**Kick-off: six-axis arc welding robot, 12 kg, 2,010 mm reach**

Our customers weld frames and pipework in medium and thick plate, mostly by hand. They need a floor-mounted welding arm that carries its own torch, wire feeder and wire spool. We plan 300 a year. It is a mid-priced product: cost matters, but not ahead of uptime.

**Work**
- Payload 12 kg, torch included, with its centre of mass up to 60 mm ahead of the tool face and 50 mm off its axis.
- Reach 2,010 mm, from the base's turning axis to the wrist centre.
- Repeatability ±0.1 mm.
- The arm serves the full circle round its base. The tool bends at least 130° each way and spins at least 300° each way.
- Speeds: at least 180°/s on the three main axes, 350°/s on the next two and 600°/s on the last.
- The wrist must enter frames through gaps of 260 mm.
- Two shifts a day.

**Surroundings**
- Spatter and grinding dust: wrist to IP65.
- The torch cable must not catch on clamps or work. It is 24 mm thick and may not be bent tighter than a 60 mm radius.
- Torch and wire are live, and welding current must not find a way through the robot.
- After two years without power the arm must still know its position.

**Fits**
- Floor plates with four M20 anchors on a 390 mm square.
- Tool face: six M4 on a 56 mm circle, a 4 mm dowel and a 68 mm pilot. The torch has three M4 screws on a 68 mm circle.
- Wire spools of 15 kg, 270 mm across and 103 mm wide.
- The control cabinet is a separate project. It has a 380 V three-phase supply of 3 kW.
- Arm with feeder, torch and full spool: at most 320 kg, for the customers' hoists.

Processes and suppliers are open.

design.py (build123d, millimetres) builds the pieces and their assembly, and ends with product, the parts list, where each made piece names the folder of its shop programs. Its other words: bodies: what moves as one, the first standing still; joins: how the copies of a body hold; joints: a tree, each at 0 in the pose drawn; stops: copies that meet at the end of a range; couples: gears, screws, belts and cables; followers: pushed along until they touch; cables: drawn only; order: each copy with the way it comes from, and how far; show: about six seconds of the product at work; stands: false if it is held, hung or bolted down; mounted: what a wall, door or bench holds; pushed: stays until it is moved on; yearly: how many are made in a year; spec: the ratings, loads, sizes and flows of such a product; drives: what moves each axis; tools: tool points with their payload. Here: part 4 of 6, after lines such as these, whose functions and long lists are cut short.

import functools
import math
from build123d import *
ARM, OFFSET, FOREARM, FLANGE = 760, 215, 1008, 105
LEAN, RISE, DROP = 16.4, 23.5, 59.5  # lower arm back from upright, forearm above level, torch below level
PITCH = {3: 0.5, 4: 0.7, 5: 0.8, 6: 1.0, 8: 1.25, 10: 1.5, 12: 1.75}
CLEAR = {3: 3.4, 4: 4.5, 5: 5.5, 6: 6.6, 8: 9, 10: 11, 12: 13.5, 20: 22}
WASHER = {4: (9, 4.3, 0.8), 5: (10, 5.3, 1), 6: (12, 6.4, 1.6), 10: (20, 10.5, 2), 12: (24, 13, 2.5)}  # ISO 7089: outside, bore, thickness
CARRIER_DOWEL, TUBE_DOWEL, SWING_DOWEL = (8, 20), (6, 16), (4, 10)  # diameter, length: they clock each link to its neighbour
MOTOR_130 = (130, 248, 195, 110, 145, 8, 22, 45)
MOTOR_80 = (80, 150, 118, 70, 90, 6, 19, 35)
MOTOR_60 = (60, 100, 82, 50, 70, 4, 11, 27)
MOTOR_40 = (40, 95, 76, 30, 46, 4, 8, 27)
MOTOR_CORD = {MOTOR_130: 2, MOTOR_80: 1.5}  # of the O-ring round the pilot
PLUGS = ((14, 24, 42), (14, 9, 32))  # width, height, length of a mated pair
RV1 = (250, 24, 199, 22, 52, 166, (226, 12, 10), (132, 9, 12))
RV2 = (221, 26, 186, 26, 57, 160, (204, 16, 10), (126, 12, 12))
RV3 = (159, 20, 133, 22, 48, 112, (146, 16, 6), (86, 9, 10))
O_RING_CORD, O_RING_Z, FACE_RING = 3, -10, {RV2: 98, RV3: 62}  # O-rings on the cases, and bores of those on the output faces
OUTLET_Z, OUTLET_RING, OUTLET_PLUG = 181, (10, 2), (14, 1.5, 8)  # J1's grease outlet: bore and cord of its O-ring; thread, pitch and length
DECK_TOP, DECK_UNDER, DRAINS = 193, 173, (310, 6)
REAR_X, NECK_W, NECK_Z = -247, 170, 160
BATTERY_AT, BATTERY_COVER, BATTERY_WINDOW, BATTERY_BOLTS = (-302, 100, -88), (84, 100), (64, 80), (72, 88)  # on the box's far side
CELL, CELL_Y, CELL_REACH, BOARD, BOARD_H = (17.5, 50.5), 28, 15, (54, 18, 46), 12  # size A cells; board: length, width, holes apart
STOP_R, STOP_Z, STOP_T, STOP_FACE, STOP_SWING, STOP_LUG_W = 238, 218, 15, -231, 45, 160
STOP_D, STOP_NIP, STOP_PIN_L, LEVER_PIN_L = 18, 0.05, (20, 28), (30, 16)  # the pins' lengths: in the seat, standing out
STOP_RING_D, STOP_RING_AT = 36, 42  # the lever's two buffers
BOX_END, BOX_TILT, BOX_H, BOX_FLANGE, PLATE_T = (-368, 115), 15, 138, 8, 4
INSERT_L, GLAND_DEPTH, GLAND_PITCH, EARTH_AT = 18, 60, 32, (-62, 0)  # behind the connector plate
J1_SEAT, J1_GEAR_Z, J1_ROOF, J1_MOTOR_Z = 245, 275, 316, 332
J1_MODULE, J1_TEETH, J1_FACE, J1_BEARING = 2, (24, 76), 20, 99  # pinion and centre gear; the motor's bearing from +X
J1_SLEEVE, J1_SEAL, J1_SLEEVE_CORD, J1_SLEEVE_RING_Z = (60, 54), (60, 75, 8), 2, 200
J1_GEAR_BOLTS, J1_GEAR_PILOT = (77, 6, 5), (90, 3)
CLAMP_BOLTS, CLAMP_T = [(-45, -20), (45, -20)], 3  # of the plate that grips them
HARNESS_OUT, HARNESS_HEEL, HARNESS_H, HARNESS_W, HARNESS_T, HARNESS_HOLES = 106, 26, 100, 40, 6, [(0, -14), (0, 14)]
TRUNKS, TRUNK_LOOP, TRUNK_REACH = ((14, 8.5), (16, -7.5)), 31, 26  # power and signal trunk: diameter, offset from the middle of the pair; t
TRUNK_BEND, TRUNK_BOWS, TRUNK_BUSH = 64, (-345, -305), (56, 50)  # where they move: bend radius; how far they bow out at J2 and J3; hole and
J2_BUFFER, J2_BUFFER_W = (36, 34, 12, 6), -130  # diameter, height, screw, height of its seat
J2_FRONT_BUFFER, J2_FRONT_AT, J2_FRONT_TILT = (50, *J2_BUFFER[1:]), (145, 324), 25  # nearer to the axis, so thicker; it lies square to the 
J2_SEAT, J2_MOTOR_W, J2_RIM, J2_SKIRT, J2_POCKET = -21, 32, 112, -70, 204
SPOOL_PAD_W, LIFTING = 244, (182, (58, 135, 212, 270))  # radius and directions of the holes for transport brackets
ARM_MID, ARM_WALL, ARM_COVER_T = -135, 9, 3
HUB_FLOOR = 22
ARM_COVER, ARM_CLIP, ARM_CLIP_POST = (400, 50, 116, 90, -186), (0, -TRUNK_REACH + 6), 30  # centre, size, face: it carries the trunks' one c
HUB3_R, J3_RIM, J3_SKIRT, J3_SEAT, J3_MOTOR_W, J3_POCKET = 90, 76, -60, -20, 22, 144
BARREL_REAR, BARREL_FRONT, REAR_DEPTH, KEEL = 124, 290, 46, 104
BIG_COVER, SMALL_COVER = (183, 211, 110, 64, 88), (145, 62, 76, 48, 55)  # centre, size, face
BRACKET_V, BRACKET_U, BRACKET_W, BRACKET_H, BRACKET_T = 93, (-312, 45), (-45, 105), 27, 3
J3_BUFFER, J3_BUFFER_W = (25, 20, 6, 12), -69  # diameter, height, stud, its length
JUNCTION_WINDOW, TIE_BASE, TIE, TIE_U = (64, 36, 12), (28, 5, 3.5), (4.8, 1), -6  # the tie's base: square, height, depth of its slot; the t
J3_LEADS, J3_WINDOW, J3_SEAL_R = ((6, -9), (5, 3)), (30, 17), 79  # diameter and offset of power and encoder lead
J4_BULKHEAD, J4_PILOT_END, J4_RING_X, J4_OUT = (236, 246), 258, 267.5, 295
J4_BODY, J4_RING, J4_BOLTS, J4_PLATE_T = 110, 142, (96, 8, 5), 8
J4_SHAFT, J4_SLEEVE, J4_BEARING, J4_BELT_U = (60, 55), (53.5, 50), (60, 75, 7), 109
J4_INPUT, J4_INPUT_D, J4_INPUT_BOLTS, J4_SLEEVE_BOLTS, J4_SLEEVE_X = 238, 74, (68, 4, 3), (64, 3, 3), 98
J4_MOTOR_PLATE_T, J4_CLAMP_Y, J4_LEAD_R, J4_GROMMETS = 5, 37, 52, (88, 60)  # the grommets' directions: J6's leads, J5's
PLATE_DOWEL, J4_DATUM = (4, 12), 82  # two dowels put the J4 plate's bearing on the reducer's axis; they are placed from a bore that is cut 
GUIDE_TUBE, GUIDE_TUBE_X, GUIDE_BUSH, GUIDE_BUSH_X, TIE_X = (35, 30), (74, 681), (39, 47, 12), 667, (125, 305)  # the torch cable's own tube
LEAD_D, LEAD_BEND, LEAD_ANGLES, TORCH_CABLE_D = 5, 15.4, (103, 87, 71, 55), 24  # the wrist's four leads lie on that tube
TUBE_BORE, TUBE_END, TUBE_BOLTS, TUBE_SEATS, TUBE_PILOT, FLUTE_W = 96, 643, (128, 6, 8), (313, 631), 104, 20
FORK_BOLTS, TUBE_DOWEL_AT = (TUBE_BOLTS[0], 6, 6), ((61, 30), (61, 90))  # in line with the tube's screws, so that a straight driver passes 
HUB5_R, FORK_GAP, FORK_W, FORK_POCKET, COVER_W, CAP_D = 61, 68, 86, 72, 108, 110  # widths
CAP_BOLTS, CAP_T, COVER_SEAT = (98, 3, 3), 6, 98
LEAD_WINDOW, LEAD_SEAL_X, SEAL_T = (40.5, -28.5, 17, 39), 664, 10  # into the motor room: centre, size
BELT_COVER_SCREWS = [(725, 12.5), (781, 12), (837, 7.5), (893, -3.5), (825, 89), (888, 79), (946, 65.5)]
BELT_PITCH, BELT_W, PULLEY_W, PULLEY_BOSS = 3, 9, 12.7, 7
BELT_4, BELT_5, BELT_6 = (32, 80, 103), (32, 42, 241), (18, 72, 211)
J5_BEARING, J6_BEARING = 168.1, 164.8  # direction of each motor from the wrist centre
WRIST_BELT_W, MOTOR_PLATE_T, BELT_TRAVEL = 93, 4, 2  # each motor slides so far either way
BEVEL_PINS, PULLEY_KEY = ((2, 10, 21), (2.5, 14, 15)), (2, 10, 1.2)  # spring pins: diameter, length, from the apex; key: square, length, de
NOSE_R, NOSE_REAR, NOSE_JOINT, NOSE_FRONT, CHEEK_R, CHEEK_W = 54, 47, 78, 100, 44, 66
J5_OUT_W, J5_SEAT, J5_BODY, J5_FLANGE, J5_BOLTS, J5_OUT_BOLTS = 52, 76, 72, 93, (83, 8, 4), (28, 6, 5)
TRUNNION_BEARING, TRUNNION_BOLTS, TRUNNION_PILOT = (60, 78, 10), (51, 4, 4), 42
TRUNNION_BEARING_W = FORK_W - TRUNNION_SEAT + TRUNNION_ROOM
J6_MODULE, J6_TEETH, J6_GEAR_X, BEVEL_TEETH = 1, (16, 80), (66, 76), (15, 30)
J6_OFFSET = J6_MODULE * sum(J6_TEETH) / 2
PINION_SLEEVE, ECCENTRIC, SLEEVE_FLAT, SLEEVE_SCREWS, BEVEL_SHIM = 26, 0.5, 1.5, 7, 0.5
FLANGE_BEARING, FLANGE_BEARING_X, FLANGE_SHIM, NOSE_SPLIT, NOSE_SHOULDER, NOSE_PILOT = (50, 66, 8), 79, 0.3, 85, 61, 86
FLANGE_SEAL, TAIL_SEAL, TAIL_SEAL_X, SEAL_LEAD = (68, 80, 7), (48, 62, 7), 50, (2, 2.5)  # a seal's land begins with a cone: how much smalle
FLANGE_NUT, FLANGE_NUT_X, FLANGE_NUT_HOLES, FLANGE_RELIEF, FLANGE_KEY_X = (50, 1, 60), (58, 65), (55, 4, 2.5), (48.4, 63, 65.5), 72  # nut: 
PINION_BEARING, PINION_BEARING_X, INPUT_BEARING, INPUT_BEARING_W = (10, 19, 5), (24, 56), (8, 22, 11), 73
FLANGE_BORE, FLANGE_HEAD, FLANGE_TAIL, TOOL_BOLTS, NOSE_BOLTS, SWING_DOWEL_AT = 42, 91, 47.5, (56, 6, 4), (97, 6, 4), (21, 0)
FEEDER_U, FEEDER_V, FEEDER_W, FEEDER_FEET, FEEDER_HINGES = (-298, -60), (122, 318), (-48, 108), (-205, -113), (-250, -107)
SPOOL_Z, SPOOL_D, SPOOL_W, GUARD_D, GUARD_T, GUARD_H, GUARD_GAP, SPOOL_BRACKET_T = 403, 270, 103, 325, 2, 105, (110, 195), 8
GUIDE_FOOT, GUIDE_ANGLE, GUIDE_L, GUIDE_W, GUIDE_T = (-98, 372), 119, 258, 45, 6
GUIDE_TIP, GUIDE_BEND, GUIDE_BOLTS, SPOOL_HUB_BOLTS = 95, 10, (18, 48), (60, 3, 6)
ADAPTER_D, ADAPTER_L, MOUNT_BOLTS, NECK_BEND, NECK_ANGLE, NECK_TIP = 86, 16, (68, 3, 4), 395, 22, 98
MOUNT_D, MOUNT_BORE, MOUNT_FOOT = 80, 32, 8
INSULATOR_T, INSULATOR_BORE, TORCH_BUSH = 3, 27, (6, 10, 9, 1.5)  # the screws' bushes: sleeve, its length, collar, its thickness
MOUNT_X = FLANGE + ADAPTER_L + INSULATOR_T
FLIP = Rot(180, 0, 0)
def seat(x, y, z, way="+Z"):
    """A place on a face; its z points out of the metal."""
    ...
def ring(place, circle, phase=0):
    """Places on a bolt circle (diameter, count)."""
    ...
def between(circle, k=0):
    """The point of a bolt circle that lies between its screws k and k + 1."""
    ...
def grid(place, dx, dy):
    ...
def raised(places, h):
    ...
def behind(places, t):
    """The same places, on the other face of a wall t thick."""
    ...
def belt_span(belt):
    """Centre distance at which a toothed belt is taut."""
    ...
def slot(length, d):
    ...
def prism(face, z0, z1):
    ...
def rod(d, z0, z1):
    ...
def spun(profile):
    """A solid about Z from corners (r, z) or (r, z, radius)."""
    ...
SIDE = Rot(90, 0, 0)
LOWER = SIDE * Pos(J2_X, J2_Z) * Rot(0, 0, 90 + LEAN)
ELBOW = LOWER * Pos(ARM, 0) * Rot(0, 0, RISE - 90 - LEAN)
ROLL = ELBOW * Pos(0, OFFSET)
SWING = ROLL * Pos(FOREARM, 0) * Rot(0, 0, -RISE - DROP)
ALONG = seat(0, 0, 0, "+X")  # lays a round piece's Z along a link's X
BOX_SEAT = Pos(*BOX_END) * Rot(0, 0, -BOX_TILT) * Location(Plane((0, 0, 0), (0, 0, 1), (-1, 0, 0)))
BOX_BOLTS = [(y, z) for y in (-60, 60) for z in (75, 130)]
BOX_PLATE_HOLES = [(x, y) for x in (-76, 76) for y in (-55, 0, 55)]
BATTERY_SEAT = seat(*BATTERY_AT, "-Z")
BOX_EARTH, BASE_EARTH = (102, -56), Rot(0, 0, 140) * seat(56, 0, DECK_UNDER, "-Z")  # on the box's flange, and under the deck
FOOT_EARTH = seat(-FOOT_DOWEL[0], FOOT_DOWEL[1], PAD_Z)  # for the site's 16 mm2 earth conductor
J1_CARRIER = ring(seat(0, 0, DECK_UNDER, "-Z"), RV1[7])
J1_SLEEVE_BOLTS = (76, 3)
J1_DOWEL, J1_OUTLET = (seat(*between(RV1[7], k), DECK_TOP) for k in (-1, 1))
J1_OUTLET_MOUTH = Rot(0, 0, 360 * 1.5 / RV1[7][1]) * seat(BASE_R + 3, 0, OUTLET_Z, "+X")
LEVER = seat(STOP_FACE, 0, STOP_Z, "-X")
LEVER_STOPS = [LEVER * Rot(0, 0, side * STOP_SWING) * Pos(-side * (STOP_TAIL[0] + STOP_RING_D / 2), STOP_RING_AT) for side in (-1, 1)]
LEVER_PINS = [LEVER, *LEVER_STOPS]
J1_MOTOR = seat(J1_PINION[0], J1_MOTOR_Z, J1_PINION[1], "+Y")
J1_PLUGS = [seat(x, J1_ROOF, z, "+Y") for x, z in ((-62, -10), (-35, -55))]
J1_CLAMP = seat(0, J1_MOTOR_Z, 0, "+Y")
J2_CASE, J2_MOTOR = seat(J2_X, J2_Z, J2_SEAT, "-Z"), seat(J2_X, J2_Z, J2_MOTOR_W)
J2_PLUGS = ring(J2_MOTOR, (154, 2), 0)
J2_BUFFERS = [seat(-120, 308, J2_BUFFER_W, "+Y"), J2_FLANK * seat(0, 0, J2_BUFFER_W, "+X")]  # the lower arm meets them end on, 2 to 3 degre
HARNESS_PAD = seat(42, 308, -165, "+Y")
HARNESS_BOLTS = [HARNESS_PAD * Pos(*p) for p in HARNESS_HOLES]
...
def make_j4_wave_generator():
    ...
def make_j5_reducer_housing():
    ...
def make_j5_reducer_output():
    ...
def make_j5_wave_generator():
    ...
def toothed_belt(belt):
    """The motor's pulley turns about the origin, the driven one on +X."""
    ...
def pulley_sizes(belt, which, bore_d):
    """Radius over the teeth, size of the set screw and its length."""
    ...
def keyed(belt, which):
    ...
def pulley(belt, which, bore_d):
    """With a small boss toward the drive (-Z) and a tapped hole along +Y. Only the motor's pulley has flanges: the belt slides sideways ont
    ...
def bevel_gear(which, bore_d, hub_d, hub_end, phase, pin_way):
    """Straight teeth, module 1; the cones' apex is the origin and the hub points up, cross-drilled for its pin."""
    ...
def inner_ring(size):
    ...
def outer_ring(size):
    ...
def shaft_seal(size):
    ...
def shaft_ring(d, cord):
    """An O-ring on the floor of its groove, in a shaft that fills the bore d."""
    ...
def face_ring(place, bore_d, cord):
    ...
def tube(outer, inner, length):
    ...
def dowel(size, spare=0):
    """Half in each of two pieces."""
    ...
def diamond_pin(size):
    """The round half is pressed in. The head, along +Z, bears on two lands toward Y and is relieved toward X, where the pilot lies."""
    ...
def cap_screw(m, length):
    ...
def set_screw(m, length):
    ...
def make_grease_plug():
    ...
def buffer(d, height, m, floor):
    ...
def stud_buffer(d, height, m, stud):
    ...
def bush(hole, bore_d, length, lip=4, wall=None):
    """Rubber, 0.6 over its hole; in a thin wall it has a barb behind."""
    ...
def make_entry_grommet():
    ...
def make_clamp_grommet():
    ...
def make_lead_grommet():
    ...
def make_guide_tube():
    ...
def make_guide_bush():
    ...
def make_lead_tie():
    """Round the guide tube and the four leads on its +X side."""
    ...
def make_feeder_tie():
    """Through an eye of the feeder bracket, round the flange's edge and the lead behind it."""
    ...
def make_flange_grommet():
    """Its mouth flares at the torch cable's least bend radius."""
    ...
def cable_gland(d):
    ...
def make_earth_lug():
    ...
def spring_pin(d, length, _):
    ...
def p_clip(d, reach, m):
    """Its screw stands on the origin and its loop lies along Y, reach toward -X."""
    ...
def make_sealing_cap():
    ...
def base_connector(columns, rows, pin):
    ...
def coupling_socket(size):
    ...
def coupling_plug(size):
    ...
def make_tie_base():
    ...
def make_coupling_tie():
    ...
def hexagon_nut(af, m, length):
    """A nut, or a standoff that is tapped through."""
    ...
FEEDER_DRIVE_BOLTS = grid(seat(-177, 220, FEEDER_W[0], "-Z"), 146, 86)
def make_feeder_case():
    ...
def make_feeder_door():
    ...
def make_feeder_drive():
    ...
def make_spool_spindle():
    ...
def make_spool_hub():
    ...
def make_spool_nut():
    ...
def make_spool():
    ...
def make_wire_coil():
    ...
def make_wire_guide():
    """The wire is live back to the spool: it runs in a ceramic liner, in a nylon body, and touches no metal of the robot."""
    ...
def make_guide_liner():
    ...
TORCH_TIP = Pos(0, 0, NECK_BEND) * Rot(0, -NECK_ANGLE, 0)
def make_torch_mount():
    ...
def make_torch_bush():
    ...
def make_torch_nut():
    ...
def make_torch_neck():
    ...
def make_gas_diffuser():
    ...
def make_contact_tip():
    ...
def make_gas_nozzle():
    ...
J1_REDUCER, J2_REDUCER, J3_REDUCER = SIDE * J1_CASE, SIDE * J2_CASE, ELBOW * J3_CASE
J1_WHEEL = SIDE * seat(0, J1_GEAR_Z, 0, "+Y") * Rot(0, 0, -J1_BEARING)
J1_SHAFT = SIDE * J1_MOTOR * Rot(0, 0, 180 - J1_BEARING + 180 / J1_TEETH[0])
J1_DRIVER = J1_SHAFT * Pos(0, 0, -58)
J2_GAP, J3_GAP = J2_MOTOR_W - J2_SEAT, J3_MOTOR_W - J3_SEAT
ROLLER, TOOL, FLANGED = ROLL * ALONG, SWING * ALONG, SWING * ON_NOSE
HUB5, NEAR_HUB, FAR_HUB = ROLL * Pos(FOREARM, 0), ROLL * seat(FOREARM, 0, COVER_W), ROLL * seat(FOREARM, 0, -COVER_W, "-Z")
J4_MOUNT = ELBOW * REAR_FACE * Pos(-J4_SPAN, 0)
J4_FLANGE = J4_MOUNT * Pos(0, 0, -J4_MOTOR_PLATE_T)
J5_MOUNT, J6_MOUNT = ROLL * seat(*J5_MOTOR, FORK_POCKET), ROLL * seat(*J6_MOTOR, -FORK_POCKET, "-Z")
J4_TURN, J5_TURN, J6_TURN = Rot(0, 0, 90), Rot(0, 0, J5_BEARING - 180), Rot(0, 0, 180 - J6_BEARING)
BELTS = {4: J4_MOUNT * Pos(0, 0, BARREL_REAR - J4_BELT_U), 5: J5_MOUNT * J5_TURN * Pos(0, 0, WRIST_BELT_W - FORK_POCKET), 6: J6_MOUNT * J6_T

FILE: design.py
DRIVEN = {k: BELTS[k] * Pos(belt_span(belt), 0) for k, belt in ((4, BELT_4), (5, BELT_5), (6, BELT_6))}
PULLEYS = {"J4 motor pulley": (BELT_4, 0, MOTOR_60[6], BELTS[4] * J4_TURN), "J4 driven pulley": (BELT_4, 1, J4_SHAFT[0], DRIVEN[4]),
           "J5 motor pulley": (BELT_5, 0, MOTOR_60[6], BELTS[5]), "J5 driven pulley": (BELT_5, 1, 10, DRIVEN[5]),
           "J6 motor pulley": (BELT_6, 0, MOTOR_40[6], BELTS[6]), "J6 driven pulley": (BELT_6, 1, INPUT_BEARING[0], DRIVEN[6])}
J6_INPUT, TRUNNION = DRIVEN[6] * Pos(0, 0, -WRIST_BELT_W), SWING * FLIP
BEVEL_APEX, BEVEL_PHASE = J6_INPUT * Pos(0, 0, J6_OFFSET), RISE + DROP + J6_BEARING - 180
SHORT_SHAFT = FLANGED * Pos(J6_OFFSET, 0) * Rot(0, 0, 180 / J6_TEETH[0])
ECCENTRIC_SLEEVE = FLANGED * Pos(J6_OFFSET, ECCENTRIC) * Rot(0, 0, -90)
PINION_PIN, WHEEL_PIN = BEVEL_APEX * seat(0, 0, BEVEL_PINS[0][2], "+Y"), SHORT_SHAFT * seat(0, 0, BEVEL_PINS[1][2], "+X")
BOX = SIDE * BOX_SEAT
GLAND_PLATE, BATTERY = BOX * Pos(0, 0, -GLAND_DEPTH - PLATE_T), SIDE * BATTERY_SEAT
EARTHS = [BOX * Pos(*EARTH_AT) * FLIP, SIDE * seat(REAR_X - BOX_FLANGE + 1, *BOX_EARTH, "-X"), BASE_EARTH * Rot(0, 0, 90)]  # plate, box, base
CARRIER_SEATS = [ring(LOWER * seat(x, 0, hub[1] - HUB_FLOOR, "-Z"), rv[7]) for x, hub, rv in ARM_HUBS]
HARNESS = SIDE * HARNESS_PAD
HARNESS_CLAMP = HARNESS * seat(HARNESS_CLIP[0], HARNESS_OUT - HARNESS_T, HARNESS_CLIP[1], "-Y")
CELL_CLAMPS = [BATTERY * Pos(x, y) * FLIP * Rot(0, 0, math.copysign(90, y)) for x, y in CELL_SCREWS]
CELLS = [p * Pos(-CELL_REACH, 0, CELL[0] / 2 + 1.5) * UPRIGHT for p in CELL_CLAMPS]
JUNCTION = ELBOW * seat(*SMALL_COVER[:2], SMALL_COVER[4])
COUPLING_AT = [[(side * w / 2, -TIE_BASE[1] - above - h / 2) for side in (-1, 1)] for (w, h, _), above in zip(PLUGS, (0, PLUGS[0][1]))]  # power, then encoder, of J5 and J6: across the cover, and under it
COUPLINGS = [[JUNCTION * Pos(0, *p) * ALONG for p in pair] for pair in COUPLING_AT]
BRACKET = ELBOW * seat(0, BRACKET_V, 0, "+Y")
REAR_COVER = ELBOW * REAR_FACE * Rot(0, 0, 180)
SPOOL_PLATE = SIDE * Pos(0, 0, SPOOL_PAD_W)
GUARD = SPOOL_PLATE * Pos(0, SPOOL_Z, SPOOL_BRACKET_T)
SPOOL = GUARD * Pos(0, 0, GUARD_T)
GUIDE_ARM = SPOOL_PLATE * GUIDE * Pos(0, 0, -GUIDE_T)
WIRE_GUIDE = GUIDE_ARM * seat(GUIDE_L, 0, GUIDE_TIP - 18, "+X")
ARM_COVERS = [LOWER * seat(x, 0, hub[2], "-Z") for x, hub, _ in ARM_HUBS]
ARM_CLAMP = LOWER * ARM_WINDOW * Pos(*ARM_CLIP, -ARM_CLIP_POST) * FLIP * Rot(0, 0, 90)
# Each diamond pin is pressed in with its lands square to the line from its pilot's centre
CARRIER_DOWELS = [J1_DOWEL * Rot(0, 0, -180 / RV1[7][1])] + [LOWER * Pos(x, 0) * Pos(*between(rv[7], -1), hub[1] - 3) * Rot(0, 0, -180 / rv[7][1]) for x, hub, rv in ARM_HUBS]
TUBE_PINS = [ROLL * p * Rot(0, 0, angle) * FLIP for p, (_, angle) in zip(TUBE_DOWELS, TUBE_DOWEL_AT)]
MOTORS = {1: (MOTOR_130, SIDE * J1_MOTOR * FLIP, J1_SHAFT * FLIP), 2: (MOTOR_130, SIDE * J2_MOTOR * FLIP * Rot(0, 0, 180), SIDE * J2_MOTOR * FLIP),
          3: (MOTOR_80, ELBOW * J3_MOTOR * FLIP * Rot(0, 0, 90), ELBOW * J3_MOTOR * FLIP), 4: (MOTOR_60, J4_FLANGE * Rot(0, 0, -90), J4_FLANGE * J4_TURN),
          5: (MOTOR_60, J5_MOUNT * Rot(0, 0, 180), J5_MOUNT * J5_TURN), 6: (MOTOR_40, J6_MOUNT, J6_MOUNT * J6_TURN)}  # size, place of the case, place of the rotor


def on(frame, places, h=0):
    return [frame * p for p in raised(places if isinstance(places, list) else [places], h)]


def at_points(frame, points, h=0):
    return [frame * Pos(x, y, h) for x, y in points]


def behind_flange(k):
    """The corners of a motor's flange, on its back."""
    motor, place, _ = MOTORS[k]
    return [place * Rot(0, 0, 45 + 90 * n) * Pos(motor[4] / 2, 0, -motor_flange(motor)) * FLIP for n in range(4)]

# ======== Screws: body, thread, length, and the places of their heads ========
# Cap screws are class 12.9. They are set with medium threadlocker, which also seals the holes that are tapped through; the earth screws go in dry, on bare faces.
J4_REDUCER_SEATS = behind(on(ELBOW, J4_HOLES), J4_BULKHEAD[1] - J4_BULKHEAD[0])
J4_CLAMP_SEATS, J5_OUTPUT_SEATS = at_points(J4_MOUNT, J4_CLAMPS, J4_PLATE_T), ring(SWING * seat(0, 0, J5_OUT_W - 13, "-Z"), J5_OUT_BOLTS)
FORK_SEATS = ring(ROLL * seat(TUBE_SEATS[1], 0, 0, "-X"), FORK_BOLTS)
TORCH_SEATS = ring(FLANGED * Pos(0, 0, MOUNT_X + MOUNT_FOOT), MOUNT_BOLTS, 30)
SCREWS = {
    "Box screw": ("base", 6, 20, [SIDE * seat(REAR_X - BOX_FLANGE + 1, z, y, "-X") for y, z in BOX_BOLTS]),
    "Connector plate screw": ("base", 5, 12, at_points(BOX, BOX_PLATE_HOLES, PLATE_T)),
    "Connector screw": ("base", 4, 8, at_points(BOX, INNER_BOLTS, PLATE_T + 4)),
    "Post screw": ("base", 4, 16, at_points(BOX, OUTER_BOLTS, PLATE_T + 4)),
    "Gland plate screw": ("base", 4, 12, behind(at_points(GLAND_PLATE, OUTER_BOLTS), 0)),
    "Earth screw": ("base", 4, 8, raised(EARTHS, 2)),
    "Earth bolt": ("base", 8, 12, [FOOT_EARTH * Pos(0, 0, 2.4)]),
    "Battery cover screw": ("base", 4, 12, raised(grid(BATTERY, *BATTERY_BOLTS), PLATE_T)),
    "Standoff screw": ("base", 3, 10, at_points(BATTERY, BOARD_HOLES, PLATE_T)),
    "Board screw": ("base", 3, 6, behind(at_points(BATTERY, BOARD_HOLES), BOARD_H + 1.6)),
    "Cell clip screw": ("base", 4, 6, raised(CELL_CLAMPS, 2)),
    "Stop pivot screw": ("base", 8, 65, raised(LEVER_PINS, LEVER_PIN_L[1] + 2)),
    "J1 carrier screw": ("base", 12, 40, J1_CARRIER),
    "J1 sleeve screw": ("base", 4, 12, ring(seat(0, 0, DECK_UNDER - 4, "-Z"), J1_SLEEVE_BOLTS)),
    "J1 case screw": ("turret", 10, 40, raised(ring(J1_REDUCER, RV1[6], 24), RV1[1])),
    "J1 gear screw": ("J1 gear", 5, 20, raised(ring(J1_WHEEL, J1_GEAR_BOLTS), J1_FACE - 6)),
    "J1 pinion screw": ("J1 rotor", 6, 20, [J1_DRIVER * Pos(0, 0, 9) * FLIP]),
    "J1 motor screw": ("turret", 8, 25, behind_flange(1)),
    "Clamp plate screw": ("turret", 5, 12, at_points(SIDE * J1_CLAMP, CLAMP_BOLTS, CLAMP_T)),
    "J2 buffer screw": ("turret", J2_BUFFER[2], 20, on(SIDE, J2_BUFFERS, J2_BUFFER[3])),
    "Harness bracket screw": ("turret", 6, 16, on(SIDE, HARNESS_BOLTS, HARNESS_T)),
    "Harness clip screw": ("turret", 5, 8, [HARNESS_CLAMP * Pos(0, 0, 2)]),
    "J2 case screw": ("turret", 10, 45, raised(ring(J2_REDUCER, RV2[6]), RV2[1])),
    "J2 motor screw": ("turret", 8, 25, behind_flange(2)),
    "J2 input screw": ("J2 rotor", 6, 25, [J2_REDUCER * Pos(0, 0, MOTOR_130[7] - J2_GAP + 11)]),
    "J2 carrier screw": ("lower arm", 12, 40, raised(CARRIER_SEATS[0], WASHER[12][2])),
    "J3 carrier screw": ("lower arm", 10, 35, raised(CARRIER_SEATS[1], WASHER[10][2])),
    "Hub cover screw": ("lower arm", 5, 10, [p for place, (_, hub, _) in zip(ARM_COVERS, ARM_HUBS) for p in raised(ring(place, hub_cover_bolts(hub)), ARM_COVER_T)]),
    "Arm cover screw": ("lower arm", 5, 10, on(LOWER, grid(ARM_WINDOW, *ARM_COVER_BOLTS), ARM_COVER_T)),
    "Clip post screw": ("lower arm", 5, 10, [LOWER * ARM_WINDOW * Pos(*ARM_CLIP, ARM_COVER_T)]),
    "Arm clip screw": ("lower arm", 5, 8, [ARM_CLAMP * Pos(0, 0, 2)]),
    "J3 case screw": ("elbow", 6, 35, raised(ring(J3_REDUCER, RV3[6]), RV3[1])),
    "J3 motor screw": ("elbow", 6, 20, behind_flange(3)),
    "J3 input screw": ("J3 rotor", 6, 25, [J3_REDUCER * Pos(0, 0, MOTOR_80[7] - J3_GAP + 11)]),
    "Access cover screw": ("elbow", 4, 8, on(ELBOW, cover_bolts(BIG_COVER) + cover_bolts(SMALL_COVER), 2)),
    "J4 reducer screw": ("elbow", 5, 20, raised(J4_REDUCER_SEATS, WASHER[5][2])),
    "J4 shaft screw": ("J4 input", 3, 10, behind(ring(ROLLER * Pos(0, 0, J4_INPUT), J4_INPUT_BOLTS, 45), 5)),
    "J4 motor screw": ("elbow", 4, 12, behind_flange(4)),
    "J4 clamp screw": ("elbow", 5, 16, raised(J4_CLAMP_SEATS, WASHER[5][2])),
    "J4 plate screw": ("elbow", 4, 16, on(ELBOW, J4_PLATE_BOLTS, J4_PLATE_T)),
    "Rear cover screw": ("elbow", 4, 40, on(ELBOW, REAR_COVER_BOLTS, REAR_DEPTH - 15)),
    "J4 sleeve screw": ("forearm", 3, 10, ring(ROLLER * Pos(0, 0, J4_OUT + 4), J4_SLEEVE_BOLTS)),
    "Tube screw": ("forearm", 8, 45, ring(ROLL * seat(J4_RING_X, 0, 0, "-X"), TUBE_BOLTS)),
    "Fork screw": ("forearm", 6, 25, raised(FORK_SEATS, WASHER[6][2])),
    "J5 motor screw": ("forearm", 4, 12, behind_flange(5)),
    "J6 motor screw": ("forearm", 4, 10, behind_flange(6)),
    "J5 plate screw": ("forearm", 4, 12, at_points(J5_MOUNT, J5_PLATE_BOLTS, MOTOR_PLATE_T)),
    "J6 plate screw": ("forearm", 4, 12, at_points(J6_MOUNT, [(x, -y) for x, y in J6_PLATE_BOLTS], MOTOR_PLATE_T)),
    "J5 reducer screw": ("forearm", 4, 12, ring(HUB5 * Pos(0, 0, J5_SEAT + 5), J5_BOLTS, 22.5)),
    "Near cover screw": ("forearm", 4, 20, [ROLL * seat(x, y, COVER_SEAT) for x, y in BELT_COVER_SCREWS]),
    "Far cover screw": ("forearm", 4, 20, [ROLL * seat(x, y, -COVER_SEAT, "-Z") for x, y in BELT_COVER_SCREWS]),
    "Hub cap screw": ("forearm", 3, 6, raised(ring(NEAR_HUB, CAP_BOLTS) + ring(FAR_HUB, CAP_BOLTS), CAP_T - 3.8)),
    "J5 output screw": ("swing", 5, 20, raised(J5_OUTPUT_SEATS, WASHER[5][2])),
    "Trunnion screw": ("swing", 4, 25, ring(TRUNNION * Pos(0, 0, FORK_W - 5), TRUNNION_BOLTS, 45)),
    "Nose cap screw": ("swing", 4, 25, ring(FLANGED * Pos(0, 0, NOSE_FRONT - 7), NOSE_BOLTS, 30)),
    "Adapter screw": ("flange", 4, 16, ring(FLANGED * Pos(0, 0, FLANGE + ADAPTER_L - 7), TOOL_BOLTS)),
    "Torch screw": ("flange", 4, 20, raised(TORCH_SEATS, TORCH_BUSH[3] + WASHER[4][2])),
    "Feeder bracket screw": ("elbow", 6, 12, on(ELBOW, BRACKET_BOLTS, BRACKET_T)),
    "Feeder drive screw": ("elbow", 5, 10, on(ELBOW, FEEDER_DRIVE_BOLTS)),
    "Feeder screw": ("elbow", 8, 40, behind(at_points(BRACKET, FEEDER_HOLES), 2)),
    "Spool bracket screw": ("turret", 10, 25, at_points(SPOOL_PLATE, SPOOL_BOLTS, SPOOL_BRACKET_T)),
    "Spool hub screw": ("turret", 6, 16, behind(ring(GUARD, SPOOL_HUB_BOLTS, 90), SPOOL_BRACKET_T)),
    "Guide arm screw": ("turret", 6, 12, behind(at_points(GUIDE_ARM, [(x, 0) for x in GUIDE_BOLTS]), 0)),
}


def pulley_screw(name, belt, which, d, place):
    """Its tip bears on the shaft's flat, or on the key."""
    (_, m, length), rise = pulley_sizes(belt, which, d), PULLEY_KEY[0] - PULLEY_KEY[2] if keyed(belt, which) else -0.5
    return f"{name[:2]} {('rotor', 'input')[which]}", m, length, [place * seat(0, d / 2 + rise + length, 0, "+Y")]


SET_SCREWS = {f"{name} screw": pulley_screw(name, *entry) for name, entry in PULLEYS.items()} | {
    "Sleeve screw": ("swing", 4, 6, on(SWING, PINION_LOCKS, J6_OFFSET + PINION_SLEEVE / 2 - SLEEVE_FLAT + 6 - CHEEK_W)),
}


def screws(name):
    _, m, length, places = SCREWS.get(name) or SET_SCREWS[name]
    return [p * (cap_screw if name in SCREWS else set_screw)(m, length) for p in places]


# Bearings: size, bodies of the inner and the outer ring, places
BEARINGS = {
    "J4 bearing": (J4_BEARING, "J4 input", "elbow", [ROLLER * Pos(0, 0, J4_BELT_U + PULLEY_BOSS)]),
    "Trunnion bearing": (TRUNNION_BEARING, "swing", "forearm", [TRUNNION * Pos(0, 0, TRUNNION_BEARING_W)]),
    "Input bearing": (INPUT_BEARING, "J6 input", "swing", [J6_INPUT * Pos(0, 0, INPUT_BEARING_W)]),
    "Pinion bearing": (PINION_BEARING, "J6 shaft", "swing", [SHORT_SHAFT * Pos(0, 0, x) for x in PINION_BEARING_X]),
    "Flange bearing": (FLANGE_BEARING, "flange", "swing", [FLANGED * Pos(0, 0, FLANGE_BEARING_X)]),
}


def rings(name, make):
    size, *_, places = BEARINGS[name]
    shape = make(size)
    return [p * shape for p in places]


def motor_parts(make, *axes):
    shape = make(MOTORS[axes[0]][0])
    return [MOTORS[k][2 if make is motor_rotor else 1] * shape for k in axes]


def placed(places, shape):
    return [p * shape for p in places]


def placed_pulley(name):
    *sizes, place = PULLEYS[name]
    return place * pulley(*sizes)


if __name__ == "__main__":
    assembly = Compound(children=[
        Pos() * make_base(),  # Base-1
        SIDE * make_connector_box(),  # Connector box-1
        BOX * make_connector_plate(),  # Connector plate-1
        BOX * Pos(0, POWER_Y, PLATE_T) * base_connector(10, 4, 2.5),  # Power connector-1
        BOX * Pos(0, SIGNAL_Y, PLATE_T) * Rot(0, 0, 180) * base_connector(12, 6, 1.6),  # Signal connector-1
        *placed(at_points(BOX, OUTER_BOLTS, -GLAND_DEPTH), hexagon_nut(7, 4, GLAND_DEPTH)),  # Post
        GLAND_PLATE * make_gland_plate(),  # Gland plate-1
        *placed(behind(at_points(GLAND_PLATE, GLAND_HOLES[16]), 0), cable_gland(16)),  # Signal gland
        *placed(behind(at_points(GLAND_PLATE, GLAND_HOLES[14]), 0), cable_gland(14)),  # Large gland
        *placed(behind(at_points(GLAND_PLATE, GLAND_HOLES[10]), 0), cable_gland(10)),  # Medium gland
        *placed(behind(at_points(GLAND_PLATE, GLAND_HOLES[6]), 0), cable_gland(6)),  # Small gland
        *placed(raised(EARTHS, 1.2), make_earth_lug()),  # Earth lug
        *placed(EARTHS, tube(8, 4.3, 1.2)),  # Earth washer
        FOOT_EARTH * tube(15, 8.4, 2.4),  # Earth bolt washer-1
        BATTERY * make_battery_cover(),  # Battery cover-1
        *placed(at_points(BATTERY, BOARD_HOLES, -BOARD_H), hexagon_nut(5.5, 3, BOARD_H)),  # Standoff
        BATTERY * Pos(0, 0, -BOARD_H) * FLIP * make_battery_board(),  # Battery board-1
        *placed(CELL_CLAMPS, p_clip(CELL[0], CELL_REACH, 4)),  # Cell clip
        *placed(CELLS, rod(CELL[0], -CELL[1] / 2, CELL[1] / 2)),  # Backup cell
        LEVER * Pos(0, 0, (LEVER_PIN_L[1] - STOP_T) / 2) * make_swinging_stop(),  # Swinging stop-1
        *placed(LEVER_PINS, make_lever_pin()),  # Lever pin
        *placed(LEVER_STOPS, tube(STOP_RING_D, STOP_D - 0.6, LEVER_PIN_L[1])),  # Lever buffer
        *placed(raised(LEVER_PINS, LEVER_PIN_L[1]), tube(24, 8.4, 2)),  # Pivot washer
        SIDE * STOP_PIN * make_stop_pin(),  # Stop pin-1
        *placed(CARRIER_DOWELS, diamond_pin(CARRIER_DOWEL)),  # Carrier dowel
        face_ring(J1_OUTLET, *OUTLET_RING),  # Outlet O-ring-1
        J1_OUTLET_MOUTH * Pos(0, 0, -2) * set_screw(OUTLET_PLUG[0], OUTLET_PLUG[2]),  # Outlet plug-1
        *placed(CARRIER_SEATS[0], tube(*WASHER[12])),  # Large washer
        J1_REDUCER * Rot(0, 0, 24) * cycloidal_case(RV1),  # J1 reducer case-1
        J1_REDUCER * cycloidal_carrier(RV1, [(90.2, -30, -12), (96.2, -12.05, -5.95), (83, -6, 9), (J1_SLEEVE[0] + 2, 0, 38), (J1_SLEEVE[0], 38, 51), (J1_SLEEVE[0] + 1, 51, 60)], outlets=[-2]),  # J1 reducer carrier-1
        J1_WHEEL * Pos(0, 0, J1_SEAT - J1_GEAR_Z) * FLIP * make_j1_centre_shaft(),  # J1 reducer input-1
        J1_REDUCER * Pos(0, 0, O_RING_Z) * shaft_ring(RV1[2], O_RING_CORD),  # J1 O-ring-1
        J1_WHEEL * make_j1_centre_gear(),  # J1 centre gear-1
        J1_DRIVER * make_j1_pinion(),  # J1 pinion-1
        J1_DRIVER * Pos(0, 0, 9) * tube(28, CLEAR[6], 3),  # End washer-1
        Pos(0, 0, DECK_UNDER) * make_j1_cable_sleeve(),  # J1 cable sleeve-1
        Pos(0, 0, J1_SLEEVE_RING_Z) * shaft_ring(J1_SLEEVE[0], J1_SLEEVE_CORD),  # Sleeve O-ring-1
        Pos(0, 0, J1_ROOF - J1_SEAL[2]) * shaft_seal(J1_SEAL),  # J1 shaft seal-1
        seat(0, 0, DECK_UNDER - 4, "-Z") * bush(J1_SLEEVE[1], 49, 12, lip=3),  # Sleeve bush-1
        SIDE * J1_CLAMP * make_clamp_plate(),  # Clamp plate-1
        SIDE * J1_CLAMP * Pos(0, 0, CLAMP_T) * make_clamp_grommet(),  # Clamp grommet-1
        SIDE * make_turret(),  # Turret-1
        SIDE * J2_BUFFERS[0] * buffer(*J2_BUFFER),  # J2 buffer-1
        SIDE * J2_BUFFERS[1] * buffer(*J2_FRONT_BUFFER),  # J2 front buffer-1
        *placed(on(ELBOW, J3_BUFFERS), stud_buffer(*J3_BUFFER)),  # J3 buffer
        *placed(on(SIDE, J1_PLUGS + J2_PLUGS) + on(ELBOW, J3_PLUGS) + on(LOWER, ARM_PLUGS), make_grease_plug()),  # Grease plug
        HARNESS * make_harness_bracket(),  # Harness bracket-1
        *placed([HARNESS_CLAMP, ARM_CLAMP], p_clip(TRUNK_LOOP, TRUNK_REACH, 5)),  # Harness clip
        ARM_CLAMP * Pos(0, 0, -ARM_CLIP_POST) * hexagon_nut(8, 5, ARM_CLIP_POST),  # Clip post-1
        *[face_ring(SIDE * p, MOTOR_130[3], MOTOR_CORD[MOTOR_130]) for p in (J1_MOTOR, J2_MOTOR)],  # Large motor O-ring
        *motor_parts(motor_case, 1, 2),  # Large motor stator
        *motor_parts(motor_rotor, 1, 2),  # Large motor rotor
        *motor_parts(motor_brake, 1, 2),  # Large motor brake
        *motor_parts(motor_encoder, 1, 2),  # Large motor encoder
        J2_REDUCER * cycloidal_case(RV2),  # J2 reducer case-1
        LOWER * seat(0, 0, J2_SEAT, "-Z") * cycloidal_carrier(RV2, [(40, -30, -5), (31, -5, 60)]),  # J2 reducer carrier-1
        J2_REDUCER * input_gear(MOTOR_130, J2_GAP),  # J2 reducer input-1
        J2_REDUCER * Pos(0, 0, O_RING_Z) * shaft_ring(RV2[2], O_RING_CORD),  # J2 O-ring-1
        LOWER * make_lower_arm(),  # Lower arm-1
        face_ring(LOWER * Pos(0, 0, J2_SEAT - RV2[4]), FACE_RING[RV2], O_RING_CORD),  # J2 face O-ring-1
        face_ring(LOWER * Pos(ARM, 0, J3_SEAT - RV3[4]), FACE_RING[RV3], O_RING_CORD),  # J3 face O-ring-1
        *placed(CARRIER_SEATS[1], tube(*WASHER[10])),  # J3 washer
        ARM_COVERS[0] * make_shoulder_hub_cover(),  # Shoulder hub cover-1
        ARM_COVERS[1] * make_elbow_hub_cover(),  # Elbow hub cover-1
        LOWER * ARM_WINDOW * make_arm_cover(),  # Arm cover-1
        *placed(raised(ARM_COVERS, ARM_COVER_T), bush(*TRUNK_BUSH, 7, wall=ARM_COVER_T)),  # Harness bush
        ELBOW * HARNESS_ENTRY * make_entry_grommet(),  # Entry grommet-1
        J3_REDUCER * cycloidal_case(RV3),  # J3 reducer case-1
        LOWER * seat(ARM, 0, J3_SEAT, "-Z") * cycloidal_carrier(RV3, [(37, -30, -4), (31, -4, 60)]),  # J3 reducer carrier-1
        J3_REDUCER * input_gear(MOTOR_80, J3_GAP),  # J3 reducer input-1
        J3_REDUCER * Pos(0, 0, O_RING_Z) * shaft_ring(RV3[2], O_RING_CORD),  # J3 O-ring-1
        face_ring(ELBOW * J3_MOTOR, MOTOR_80[3], MOTOR_CORD[MOTOR_80]),  # J3 motor O-ring-1
        *motor_parts(motor_case, 3),  # J3 motor stator
        *motor_parts(motor_rotor, 3),  # J3 motor rotor
        *motor_parts(motor_brake, 3),  # J3 motor brake
        *motor_parts(motor_encoder, 3),  # J3 motor encoder
        ELBOW * make_elbow_housing(),  # Elbow housing-1
        ELBOW * seat(*BIG_COVER[:2], BIG_COVER[4]) * make_barrel_cover(),  # Barrel cover-1
        JUNCTION * make_junction_cover(),  # Junction cover-1
        *placed(COUPLINGS[0], coupling_socket(PLUGS[0])),  # Power socket
        *placed(COUPLINGS[0], coupling_plug(PLUGS[0])),  # Power plug
        *placed(COUPLINGS[1], coupling_socket(PLUGS[1])),  # Encoder socket
        *placed(COUPLINGS[1], coupling_plug(PLUGS[1])),  # Encoder plug
        JUNCTION * Pos(TIE_U, 0) * make_tie_base(),  # Tie base-1
        JUNCTION * Pos(TIE_U, 0) * ALONG * make_coupling_tie(),  # Coupling tie-1

        ELBOW * J3_LEAD_WAY * Pos(0, 0, J3_SEAL_R) * make_elbow_seal(),  # Elbow seal-1
        REAR_COVER * make_rear_cover(),  # Rear cover-1
        REAR_COVER * Pos(0, 0, REAR_DEPTH) * bush(54, GUIDE_TUBE[0] - 0.6, 8, wall=5),  # Torch cable bush-1
        ROLLER * make_guide_tube(),  # Guide tube-1
        ROLLER * Pos(0, 0, GUIDE_BUSH_X) * make_guide_bush(),  # Guide bush-1
        *placed([ROLLER * Pos(0, 0, x) * Rot(0, 0, sum(LEAD_ANGLES) / 4) for x in TIE_X], make_lead_tie()),  # Lead tie
        ELBOW * REAR_FACE * make_j4_plate(),  # J4 plate-1
        *placed(at_points(ELBOW * REAR_FACE, J4_PLATE_DOWELS), dowel(PLATE_DOWEL)),  # Plate dowel
        *placed([ELBOW * REAR_FACE * Rot(0, 0, -a) * Pos(J4_LEAD_R, 0, J4_PLATE_T) for a in J4_GROMMETS], make_lead_grommet()),  # Lead grommet
        J4_FLANGE * make_j4_motor_plate(),  # J4 motor plate-1
        *motor_parts(motor_case, 4, 5),  # Wrist motor stator
        *motor_parts(motor_rotor, 4, 5),  # Wrist motor rotor
        *motor_parts(motor_brake, 4, 5),  # Wrist motor brake
        *motor_parts(motor_encoder, 4, 5),  # Wrist motor encoder
        *placed(J4_REDUCER_SEATS + J4_CLAMP_SEATS + J5_OUTPUT_SEATS, tube(*WASHER[5])),  # Small washer
        *placed(FORK_SEATS, tube(*WASHER[6])),  # Fork washer
        *placed(TUBE_PINS, diamond_pin(TUBE_DOWEL)),  # Tube dowel
        SWING * Pos(*SWING_DOWEL_AT, J5_OUT_W) * dowel(SWING_DOWEL),  # Swing dowel-1
        placed_pulley("J4 motor pulley"),  # J4 motor pulley-1
        placed_pulley("J4 driven pulley"),  # J4 driven pulley-1
        BELTS[4] * toothed_belt(BELT_4),  # J4 belt-1
        ROLLER * Rot(0, 0, 180) * make_j4_drive_shaft(),  # J4 drive shaft-1
        *rings("J4 bearing", inner_ring),  # J4 bearing inner
        *rings("J4 bearing", outer_ring),  # J4 bearing outer
        ROLLER * make_j4_reducer_housing(),  # J4 reducer housing-1
        ROLLER * make_j4_reducer_output(),  # J4 reducer output-1
        ROLLER * make_j4_wave_generator(),  # J4 reducer input-1
        ROLLER * make_j4_cable_sleeve(),  # J4 cable sleeve-1
        ROLL * make_forearm_tube(),  # Forearm tube-1
        ROLL * make_wrist_fork(),  # Wrist fork-1
        ROLLER * Pos(0, 0, LEAD_SEAL_X) * make_lead_seal(),  # Lead seal-1
        ROLL * make_near_belt_cover(),  # Near belt cover-1
        ROLL * make_far_belt_cover(),  # Far belt cover-1
        *placed([NEAR_HUB, FAR_HUB], make_hub_cap()),  # Hub cap
        J5_MOUNT * make_j5_motor_plate(),  # J5 motor plate-1
        J6_MOUNT * Pos(0, 0, MOTOR_PLATE_T) * FLIP * make_j6_motor_plate(),  # J6 motor plate-1
        *motor_parts(motor_case, 6),  # J6 motor stator
        *motor_parts(motor_rotor, 6),  # J6 motor rotor
        *motor_parts(motor_brake, 6),  # J6 motor brake
        *motor_parts(motor_encoder, 6),  # J6 motor encoder
        placed_pulley("J5 motor pulley"),  # J5 motor pulley-1
        placed_pulley("J5 driven pulley"),  # J5 driven pulley-1
        BELTS[5] * toothed_belt(BELT_5),  # J5 belt-1
        placed_pulley("J6 motor pulley"),  # J6 motor pulley-1
        placed_pulley("J6 driven pulley"),  # J6 driven pulley-1
        J6_INPUT * KEY_SEAT * Pos(0, 0, -PULLEY_KEY[2]) * prism(slot(PULLEY_KEY[1] - 0.1, PULLEY_KEY[0] - 0.02), 0, PULLEY_KEY[0]),  # Pulley key-1
        BELTS[6] * toothed_belt(BELT_6),  # J6 belt-1
        HUB5 * make_j5_reducer_housing(),  # J5 reducer housing-1
        SWING * make_j5_reducer_output(),  # J5 reducer output-1
        HUB5 * J5_TURN * make_j5_wave_generator(),  # J5 reducer input-1
        SWING * make_swing_body(),  # Swing body-1
        TRUNNION * make_trunnion(),  # Trunnion-1
        TRUNNION * Pos(0, 0, CHEEK_W) * make_bevel_shim(),  # Bevel shim-1
        *rings("Trunnion bearing", inner_ring),  # Trunnion bearing inner
        *rings("Trunnion bearing", outer_ring),  # Trunnion bearing outer
        TRUNNION * Pos(0, 0, 26) * make_sealing_cap(),  # Sealing cap-1
        J6_INPUT * make_j6_input_shaft(),  # J6 input shaft-1
        *rings("Input bearing", inner_ring),  # Input bearing inner
        *rings("Input bearing", outer_ring),  # Input bearing outer
        BEVEL_APEX * bevel_gear(0, 6, 11, INPUT_BEARING_W - J6_OFFSET, BEVEL_PHASE, "+Y"),  # Bevel pinion-1
        PINION_PIN * spring_pin(*BEVEL_PINS[0]),  # Pinion pin-1
        WHEEL_PIN * spring_pin(*BEVEL_PINS[1]),  # Wheel pin-1
        SHORT_SHAFT * bevel_gear(1, 8, 14, PINION_BEARING_X[0], 180 / BEVEL_TEETH[1] - 180 / J6_TEETH[0], "+X"),  # Bevel wheel-1
        SHORT_SHAFT * make_j6_pinion_shaft(),  # J6 pinion shaft-1
        SHORT_SHAFT * make_bearing_spacer(),  # Bearing spacer-1
        ECCENTRIC_SLEEVE * make_pinion_sleeve(),  # Pinion sleeve-1
        *rings("Pinion bearing", inner_ring),  # Pinion bearing inner
        *rings("Pinion bearing", outer_ring),  # Pinion bearing outer
        FLANGED * make_j6_ring_gear(),  # J6 ring gear-1
        FLANGED * seat(FLANGE_BEARING[0] / 2 - 1.8, 0, FLANGE_KEY_X, "+X") * Rot(0, 0, 90) * prism(slot(9.9, 4.98), 0, 3),  # Flange key-1
        FLANGED * make_tool_flange(),  # Tool flange-1
        *rings("Flange bearing", inner_ring),  # Flange bearing inner
        *rings("Flange bearing", outer_ring),  # Flange bearing outer
        FLANGED * make_flange_nut(),  # Flange nut-1
        FLANGED * seat(0, 0, TAIL_SEAL_X + TAIL_SEAL[2], "-Z") * shaft_seal(TAIL_SEAL),  # Tail seal-1
        FLANGED * seat(0, 0, FLANGE_TAIL, "-Z") * make_flange_grommet(),  # Flange grommet-1
        FLANGED * Pos(0, 0, FLANGE_BEARING_X + FLANGE_BEARING[2]) * tube(FLANGE_BEARING[1] - 0.2, NOSE_SHOULDER, FLANGE_SHIM),  # Flange shim-1
        FLANGED * make_nose_plate(),  # Nose plate-1
        FLANGED * make_nose_cap(),  # Nose cap-1
        FLANGED * Pos(J6_OFFSET, 0, NOSE_FRONT) * set_screw(6, 6),  # Nose plug-1
        FLANGED * Pos(0, 0, NOSE_FRONT - FLANGE_SEAL[2]) * shaft_seal(FLANGE_SEAL),  # Flange seal-1
        FLANGED * Pos(0, TOOL_BOLTS[0] / 2) * rod(4, FLANGE - 6, FLANGE + 6),  # Tool dowel-1
        FLANGED * make_torch_adapter(),  # Torch adapter-1
        FLANGED * make_insulating_flange(),  # Insulating flange-1
        *placed(TORCH_SEATS, make_torch_bush()),  # Torch bush
        *placed(raised(TORCH_SEATS, TORCH_BUSH[3]), tube(*WASHER[4])),  # Torch washer
        FLANGED * make_torch_mount(),  # Torch mount-1
        FLANGED * make_torch_nut(),  # Torch nut-1
        TOOL * make_torch_neck(),  # Torch neck-1
        TOOL * TORCH_TIP * make_gas_diffuser(),  # Gas diffuser-1
        TOOL * TORCH_TIP * make_contact_tip(),  # Contact tip-1
        TOOL * TORCH_TIP * make_gas_nozzle(),  # Gas nozzle-1
        BRACKET * make_feeder_bracket(),  # Feeder bracket-1
        *placed([BRACKET * Pos(u, 0) for u in FEEDER_TIES], make_feeder_tie()),  # Feeder lead tie
        *placed(at_points(BRACKET, FEEDER_HOLES, BRACKET_T), tube(20, 8.4, FEEDER_V[0] - BRACKET_V - BRACKET_T)),  # Insulating spacer
        *placed(at_points(BRACKET, FEEDER_HOLES), spun([(4.2, -2), (10, -2), (10, 0), (FEEDER_BUSH / 2, 0), (FEEDER_BUSH / 2, BRACKET_T - 0.4), (4.2, BRACKET_T - 0.4)])),  # Insulating bush
        ELBOW * make_feeder_case(),  # Feeder case-1
        ELBOW * make_feeder_door(),  # Feeder door-1
        ELBOW * make_feeder_drive(),  # Feeder drive-1
        SPOOL_PLATE * make_spool_bracket(),  # Spool bracket-1
        GUARD * make_guard_back(),  # Guard back-1
        SPOOL * Rot(0, 0, GUARD_GAP[1]) * make_guard_band(),  # Guard band-1
        GUIDE_ARM * make_guide_arm(),  # Guide arm-1
        WIRE_GUIDE * make_wire_guide(),  # Wire guide-1
        WIRE_GUIDE * make_guide_liner(),  # Guide liner-1
        SPOOL * make_spool_spindle(),  # Spool spindle-1
        SPOOL * make_spool_hub(),  # Spool hub-1
        SPOOL * make_spool(),  # Spool-1
        SPOOL * make_wire_coil(),  # Wire coil-1
        SPOOL * make_spool_nut(),  # Spool nut-1
        *screws("Box screw"),  # Box screw
        *screws("Connector plate screw"),  # Connector plate screw
        *screws("Connector screw"),  # Connector screw
        *screws("Post screw"),  # Post screw
        *screws("Gland plate screw"),  # Gland plate screw
        *screws("Earth screw"),  # Earth screw
        *screws("Earth bolt"),  # Earth bolt
        *screws("Battery cover screw"),  # Battery cover screw
        *screws("Standoff screw"),  # Standoff screw
        *screws("Board screw"),  # Board screw
        *screws("Cell clip screw"),  # Cell clip screw
        *screws("Stop pivot screw"),  # Stop pivot screw
        *screws("J1 carrier screw"),  # J1 carrier screw
        *screws("J1 sleeve screw"),  # J1 sleeve screw
        *screws("J1 case screw"),  # J1 case screw
        *screws("J1 gear screw"),  # J1 gear screw
        *screws("J1 pinion screw"),  # J1 pinion screw
        *screws("J1 motor screw"),  # J1 motor screw
        *screws("Clamp plate screw"),  # Clamp plate screw
        *screws("J2 buffer screw"),  # J2 buffer screw
        *screws("Harness bracket screw"),  # Harness bracket screw
        *screws("Harness clip screw"),  # Harness clip screw
        *screws("J2 case screw"),  # J2 case screw
        *screws("J2 motor screw"),  # J2 motor screw
        *screws("J2 input screw"),  # J2 input screw
        *screws("J2 carrier screw"),  # J2 carrier screw
        *screws("J3 carrier screw"),  # J3 carrier screw
        *screws("Hub cover screw"),  # Hub cover screw
        *screws("Arm cover screw"),  # Arm cover screw
        *screws("Clip post screw"),  # Clip post screw
        *screws("Arm clip screw"),  # Arm clip screw
        *screws("J3 case screw"),  # J3 case screw
        *screws("J3 motor screw"),  # J3 motor screw
        *screws("J3 input screw"),  # J3 input screw
        *screws("Access cover screw"),  # Access cover screw
        *screws("J4 reducer screw"),  # J4 reducer screw
        *screws("J4 shaft screw"),  # J4 shaft screw
        *screws("J4 motor screw"),  # J4 motor screw
        *screws("J4 clamp screw"),  # J4 clamp screw
        *screws("J4 plate screw"),  # J4 plate screw
        *screws("Rear cover screw"),  # Rear cover screw
        *screws("J4 sleeve screw"),  # J4 sleeve screw
        *screws("Tube screw"),  # Tube screw
        *screws("Fork screw"),  # Fork screw
        *screws("J5 motor screw"),  # J5 motor screw
        *screws("J6 motor screw"),  # J6 motor screw
        *screws("J5 plate screw"),  # J5 plate screw
        *screws("J6 plate screw"),  # J6 plate screw
        *screws("J5 reducer screw"),  # J5 reducer screw
        *screws("Near cover screw"),  # Near cover screw
        *screws("Far cover screw"),  # Far cover screw
        *screws("Hub cap screw"),  # Hub cap screw
        *screws("J5 output screw"),  # J5 output screw
        *screws("Trunnion screw"),  # Trunnion screw
        *screws("Nose cap screw"),  # Nose cap screw
        *screws("Adapter screw"),  # Adapter screw
        *screws("Torch screw"),  # Torch screw
        *screws("Feeder bracket screw"),  # Feeder bracket screw
        *screws("Feeder drive screw"),  # Feeder drive screw
        *screws("Feeder screw"),  # Feeder screw
        *screws("Spool bracket screw"),  # Spool bracket screw
        *screws("Spool hub screw"),  # Spool hub screw
        *screws("Guide arm screw"),  # Guide arm screw
        *screws("J4 motor pulley screw"),  # J4 motor pulley screw
        *screws("J4 driven pulley screw"),  # J4 driven pulley screw
        *screws("J5 motor pulley screw"),  # J5 motor pulley screw
        *screws("J5 driven pulley screw"),  # J5 driven pulley screw
        *screws("J6 motor pulley screw"),  # J6 motor pulley screw
        *screws("J6 driven pulley screw"),  # J6 driven pulley screw
        *screws("Sleeve screw"),  # Sleeve screw
    ])


# ======== Pieces ========
RED, GREY, LIGHT, TORCH_BLUE = "#d3151a paint", "#5c6168 paint", "#80868a paint", "#b9c6dc paint"
IRON, DUCTILE, CAST_AL, BAR_AL, SHEET_AL = "cast iron", "ductile iron", "aluminium A356", "aluminium 6061-T6", "aluminium 5052-H32"
STEEL, STRONG_STEEL, GEAR_STEEL, SHAFT_STEEL, SHIM_STEEL = "mild steel S235", "structural steel S355", "case-hardening steel 16MnCr5", "alloy steel 42CrMo4", "steel DC01"
WEAR_STEEL, LAMINATE = "wear steel 450 HB", "phenolic laminate"
T6_CASTINGS = ("Lower arm", "Elbow housing", "Forearm tube", "Wrist fork", "Swing body")
MADE = {  # body, material, finish
    "Base": ("base", IRON, GREY), "Connector box": ("base", CAST_AL, LIGHT), "Connector plate": ("base", STEEL, LIGHT), "Battery board": ("base", "FR4", "green plastic"),
    "Swinging stop": ("swinging stop", WEAR_STEEL, LIGHT), "J1 centre gear": ("J1 gear", GEAR_STEEL, "steel"), "J1 pinion": ("J1 rotor", GEAR_STEEL, "steel"),
    "J1 cable sleeve": ("base", BAR_AL, "aluminium"), "Turret": ("turret", DUCTILE, RED), "Harness bracket": ("turret", STEEL, GREY),
    "Lower arm": ("lower arm", CAST_AL, RED), "Shoulder hub cover": ("lower arm", SHEET_AL, RED), "Elbow hub cover": ("lower arm", SHEET_AL, RED),
    "Elbow housing": ("elbow", CAST_AL, RED), "Barrel cover": ("elbow", SHEET_AL, LIGHT), "Junction cover": ("elbow", SHEET_AL, LIGHT), "Rear cover": ("elbow", CAST_AL, RED),
    "J4 plate": ("elbow", BAR_AL, "aluminium"), "J4 drive shaft": ("J4 input", SHAFT_STEEL, "steel"), "J4 cable sleeve": ("forearm", BAR_AL, "aluminium"),
    "Forearm tube": ("forearm", CAST_AL, RED), "Wrist fork": ("forearm", CAST_AL, RED), "Near belt cover": ("forearm", CAST_AL, RED), "Far belt cover": ("forearm", CAST_AL, RED),
    "Hub cap": ("forearm", BAR_AL, "#454d54 paint"), "J5 motor plate": ("forearm", STEEL, "zinc steel"), "J6 motor plate": ("forearm", STEEL, "zinc steel"),
    "Swing body": ("swing", CAST_AL, RED), "Nose cap": ("swing", BAR_AL, RED), "Trunnion": ("swing", SHAFT_STEEL, "steel"), "Bearing spacer": ("swing", SHAFT_STEEL, "steel"),
    "J6 input shaft": ("J6 input", SHAFT_STEEL, "steel"), "J6 pinion shaft": ("J6 shaft", GEAR_STEEL, "steel"), "J6 ring gear": ("flange", GEAR_STEEL, "steel"),
    "Tool flange": ("flange", SHAFT_STEEL, "steel"), "Torch adapter": ("flange", BAR_AL, TORCH_BLUE), "Feeder bracket": ("elbow", STRONG_STEEL, LIGHT),
    "Spool bracket": ("turret", STEEL, LIGHT), "Guard back": ("turret", STRONG_STEEL, "#75829a paint"), "Guard band": ("turret", STEEL, "#75829a paint"), "Guide arm": ("turret", STRONG_STEEL, "#8d9084 paint"),
    "Gland plate": ("base", SHEET_AL, "aluminium"), "Lead seal": ("forearm", "silicone", "black rubber"), "Elbow seal": ("elbow", "silicone", "black rubber"),
    "Battery cover": ("base", STEEL, LIGHT), "Clamp plate": ("turret", STEEL, "zinc steel"), "J4 motor plate": ("elbow", STEEL, "zinc steel"),
    "Stop pin": ("turret", SHAFT_STEEL, "blackened steel"), "Lever pin": ("base", SHAFT_STEEL, "blackened steel"),
    "Pinion sleeve": ("swing", SHAFT_STEEL, "steel"), "Bevel shim": ("swing", SHIM_STEEL, "steel"),
    "Nose plate": ("swing", BAR_AL, RED), "Flange nut": ("flange", SHAFT_STEEL, "blackened steel"), "Insulating flange": ("flange", LAMINATE, "black plastic"), "Arm cover": ("lower arm", SHEET_AL, RED),
}


def thread(place, m, depth, male=False, pitch=None):
    return {"male": male, "d": m, "pitch": pitch or PITCH[m], "from": list(place.position), "to": list((place * Pos(0, 0, -depth)).position)}


def threads(places, m, depth):
    return [thread(p, m, depth) for p in places]


def unit(body, name, grams, material="alloy steel", finish="steel", **more):
    """A bought piece; body is one name, or one for each copy."""
    return {"body": body, "bought": name, "grams": grams, "material": material, "finish": finish, **more}


def nbr_ring(body, bore_d, cord):
    return unit(body, f"O-ring {bore_d:g} x {cord:g}, NBR", round(0.003 * (bore_d + cord) * cord ** 2, 1), "rubber NBR", "black rubber")


def servo(piece, name, motor, grams, bodies, rotors):
    end = {"threads": [thread(Pos(0, 0, motor[7]), 6, 18)]} if motor[0] > 60 else {}
    name = f"AC servo motor {name}, with shaft seal, 24 V spring brake and 23-bit absolute encoder"
    return {f"{piece} stator": unit(bodies, name, 0.62 * grams, "aluminium", LIGHT), f"{piece} rotor": unit(rotors, name, 0.22 * grams, **end),
            f"{piece} brake": unit(bodies, name, 0.12 * grams, finish="blackened steel"), f"{piece} encoder": unit(bodies, name, 0.04 * grams, "aluminium", LIGHT)}


def cycloidal(axis, name, rv, grams, bodies, **gear_threads):
    return {f"{axis} reducer case": unit(bodies[0], name, 0.44 * grams, "bearing steel", "blackened steel"),
            f"{axis} reducer carrier": unit(bodies[1], name, 0.535 * grams, "bearing steel", threads=threads(ring(Pos(0, 0, rv[4]), rv[7]), rv[7][2], 2 * rv[7][2])),
            f"{axis} reducer input": unit(bodies[2], name, 0.025 * grams, **gear_threads),
            f"{axis} O-ring": nbr_ring(bodies[0], rv[2] - 2 * O_RING_CORD, O_RING_CORD)}


J4_UNIT, J5_UNIT = "strain wave reducer, large-bore unit 32 with crossed roller bearing, 30 to 1, 30 N m, bore 55", "strain wave reducer, unit 20 with input shaft and crossed roller bearing, 50 to 1, 25 N m"
TORCH, FEEDER = "through-arm MIG torch 500 A, 22 degree neck, gas-cooled, with collision switch and cable swivel", "robot wire feeder 24 V 80 W, four rolls, 22 m/min, with gas valve"
BEARING_KINDS = {INPUT_BEARING: "sealed double-row angular contact ball bearing {} x {} x {}, C3", FLANGE_BEARING: "slim crossed roller bearing {} x {} x {}, one-piece rings, preloaded"}
COUPLING_KINDS = {"Power": "keyed in-line connector with latch, 2 x 4 ways at 5.08, 600 V 12 A", "Encoder": "keyed in-line connector with latch, 2 x 4 ways at 2.5, 250 V 3 A"}
WIRE_INLET = "insulating wire hose coupling M10x1, nylon with a ceramic liner"
SPOOL_HUB, WIRE = "spool hub 51.5 with friction brake and star nut", "spool of 1.2 mm steel welding wire, 15 kg"
BOUGHT = {
    **servo("Large motor", "130 square, 3 kW, 14.3 N m, up to 4500 rpm", MOTOR_130, 13500, "turret", ["J1 rotor", "J2 rotor"]),
    **servo("J3 motor", "80 square, 1.3 kW, 4.1 N m, up to 5000 rpm", MOTOR_80, 4300, "elbow", "J3 rotor"),
    **servo("Wrist motor", "60 square, 200 W, 0.64 N m, up to 6000 rpm", MOTOR_60, 1200, ["elbow", "forearm"], ["J4 rotor", "J5 rotor"]),
    **servo("J6 motor", "40 square, 100 W, 0.32 N m, up to 6000 rpm", MOTOR_40, 600, "forearm", "J6 rotor"),
    # The J1 bearing takes 2450 N m of tilt in work and 4900 in an emergency stop: stretched out, the arm asks 1160 at rest and 3700 at J2's peak
    **cycloidal("J1", "hollow cycloidal reducer 100C with centre shaft, 36.75 to 1, 980 N m", RV1, 20500, ("turret", "base", "J1 gear"), threads=threads(ring(seat(0, 0, J1_SEAT - J1_GEAR_Z - 3, "-Z"), J1_GEAR_BOLTS), 5, 12)),
    **cycloidal("J2", "cycloidal reducer 125N with input gear, 121 to 1, 1225 N m", RV2, 14400, ("turret", "lower arm", "J2 rotor")),
    **cycloidal("J3", "cycloidal reducer 42N with input gear, 126 to 1, 412 N m", RV3, 6500, ("elbow", "lower arm", "J3 rotor")),
    "J4 reducer housing": unit("elbow", J4_UNIT, 1200, finish="blackened steel", threads=threads(behind(ring(Pos(0, 0, J4_BULKHEAD[1]), J4_BOLTS, 22.5), 0), 5, 12)),
    "J4 reducer output": unit("forearm", J4_UNIT, 1500, threads=threads(ring(Pos(0, 0, J4_OUT), J4_SLEEVE_BOLTS), 3, 7)),
    "J4 reducer input": unit("J4 input", J4_UNIT, 550, threads=threads(behind(ring(Pos(0, 0, J4_INPUT), J4_INPUT_BOLTS, 45), 0), 3, 8)),
    "J5 reducer housing": unit("forearm", J5_UNIT, 560, finish="blackened steel"),
    "J5 reducer output": unit("swing", J5_UNIT, 210, threads=threads(behind(ring(Pos(0, 0, J5_OUT_W), J5_OUT_BOLTS), 0), 5, 8)),
    "J5 reducer input": unit("J5 input", J5_UNIT, 130),
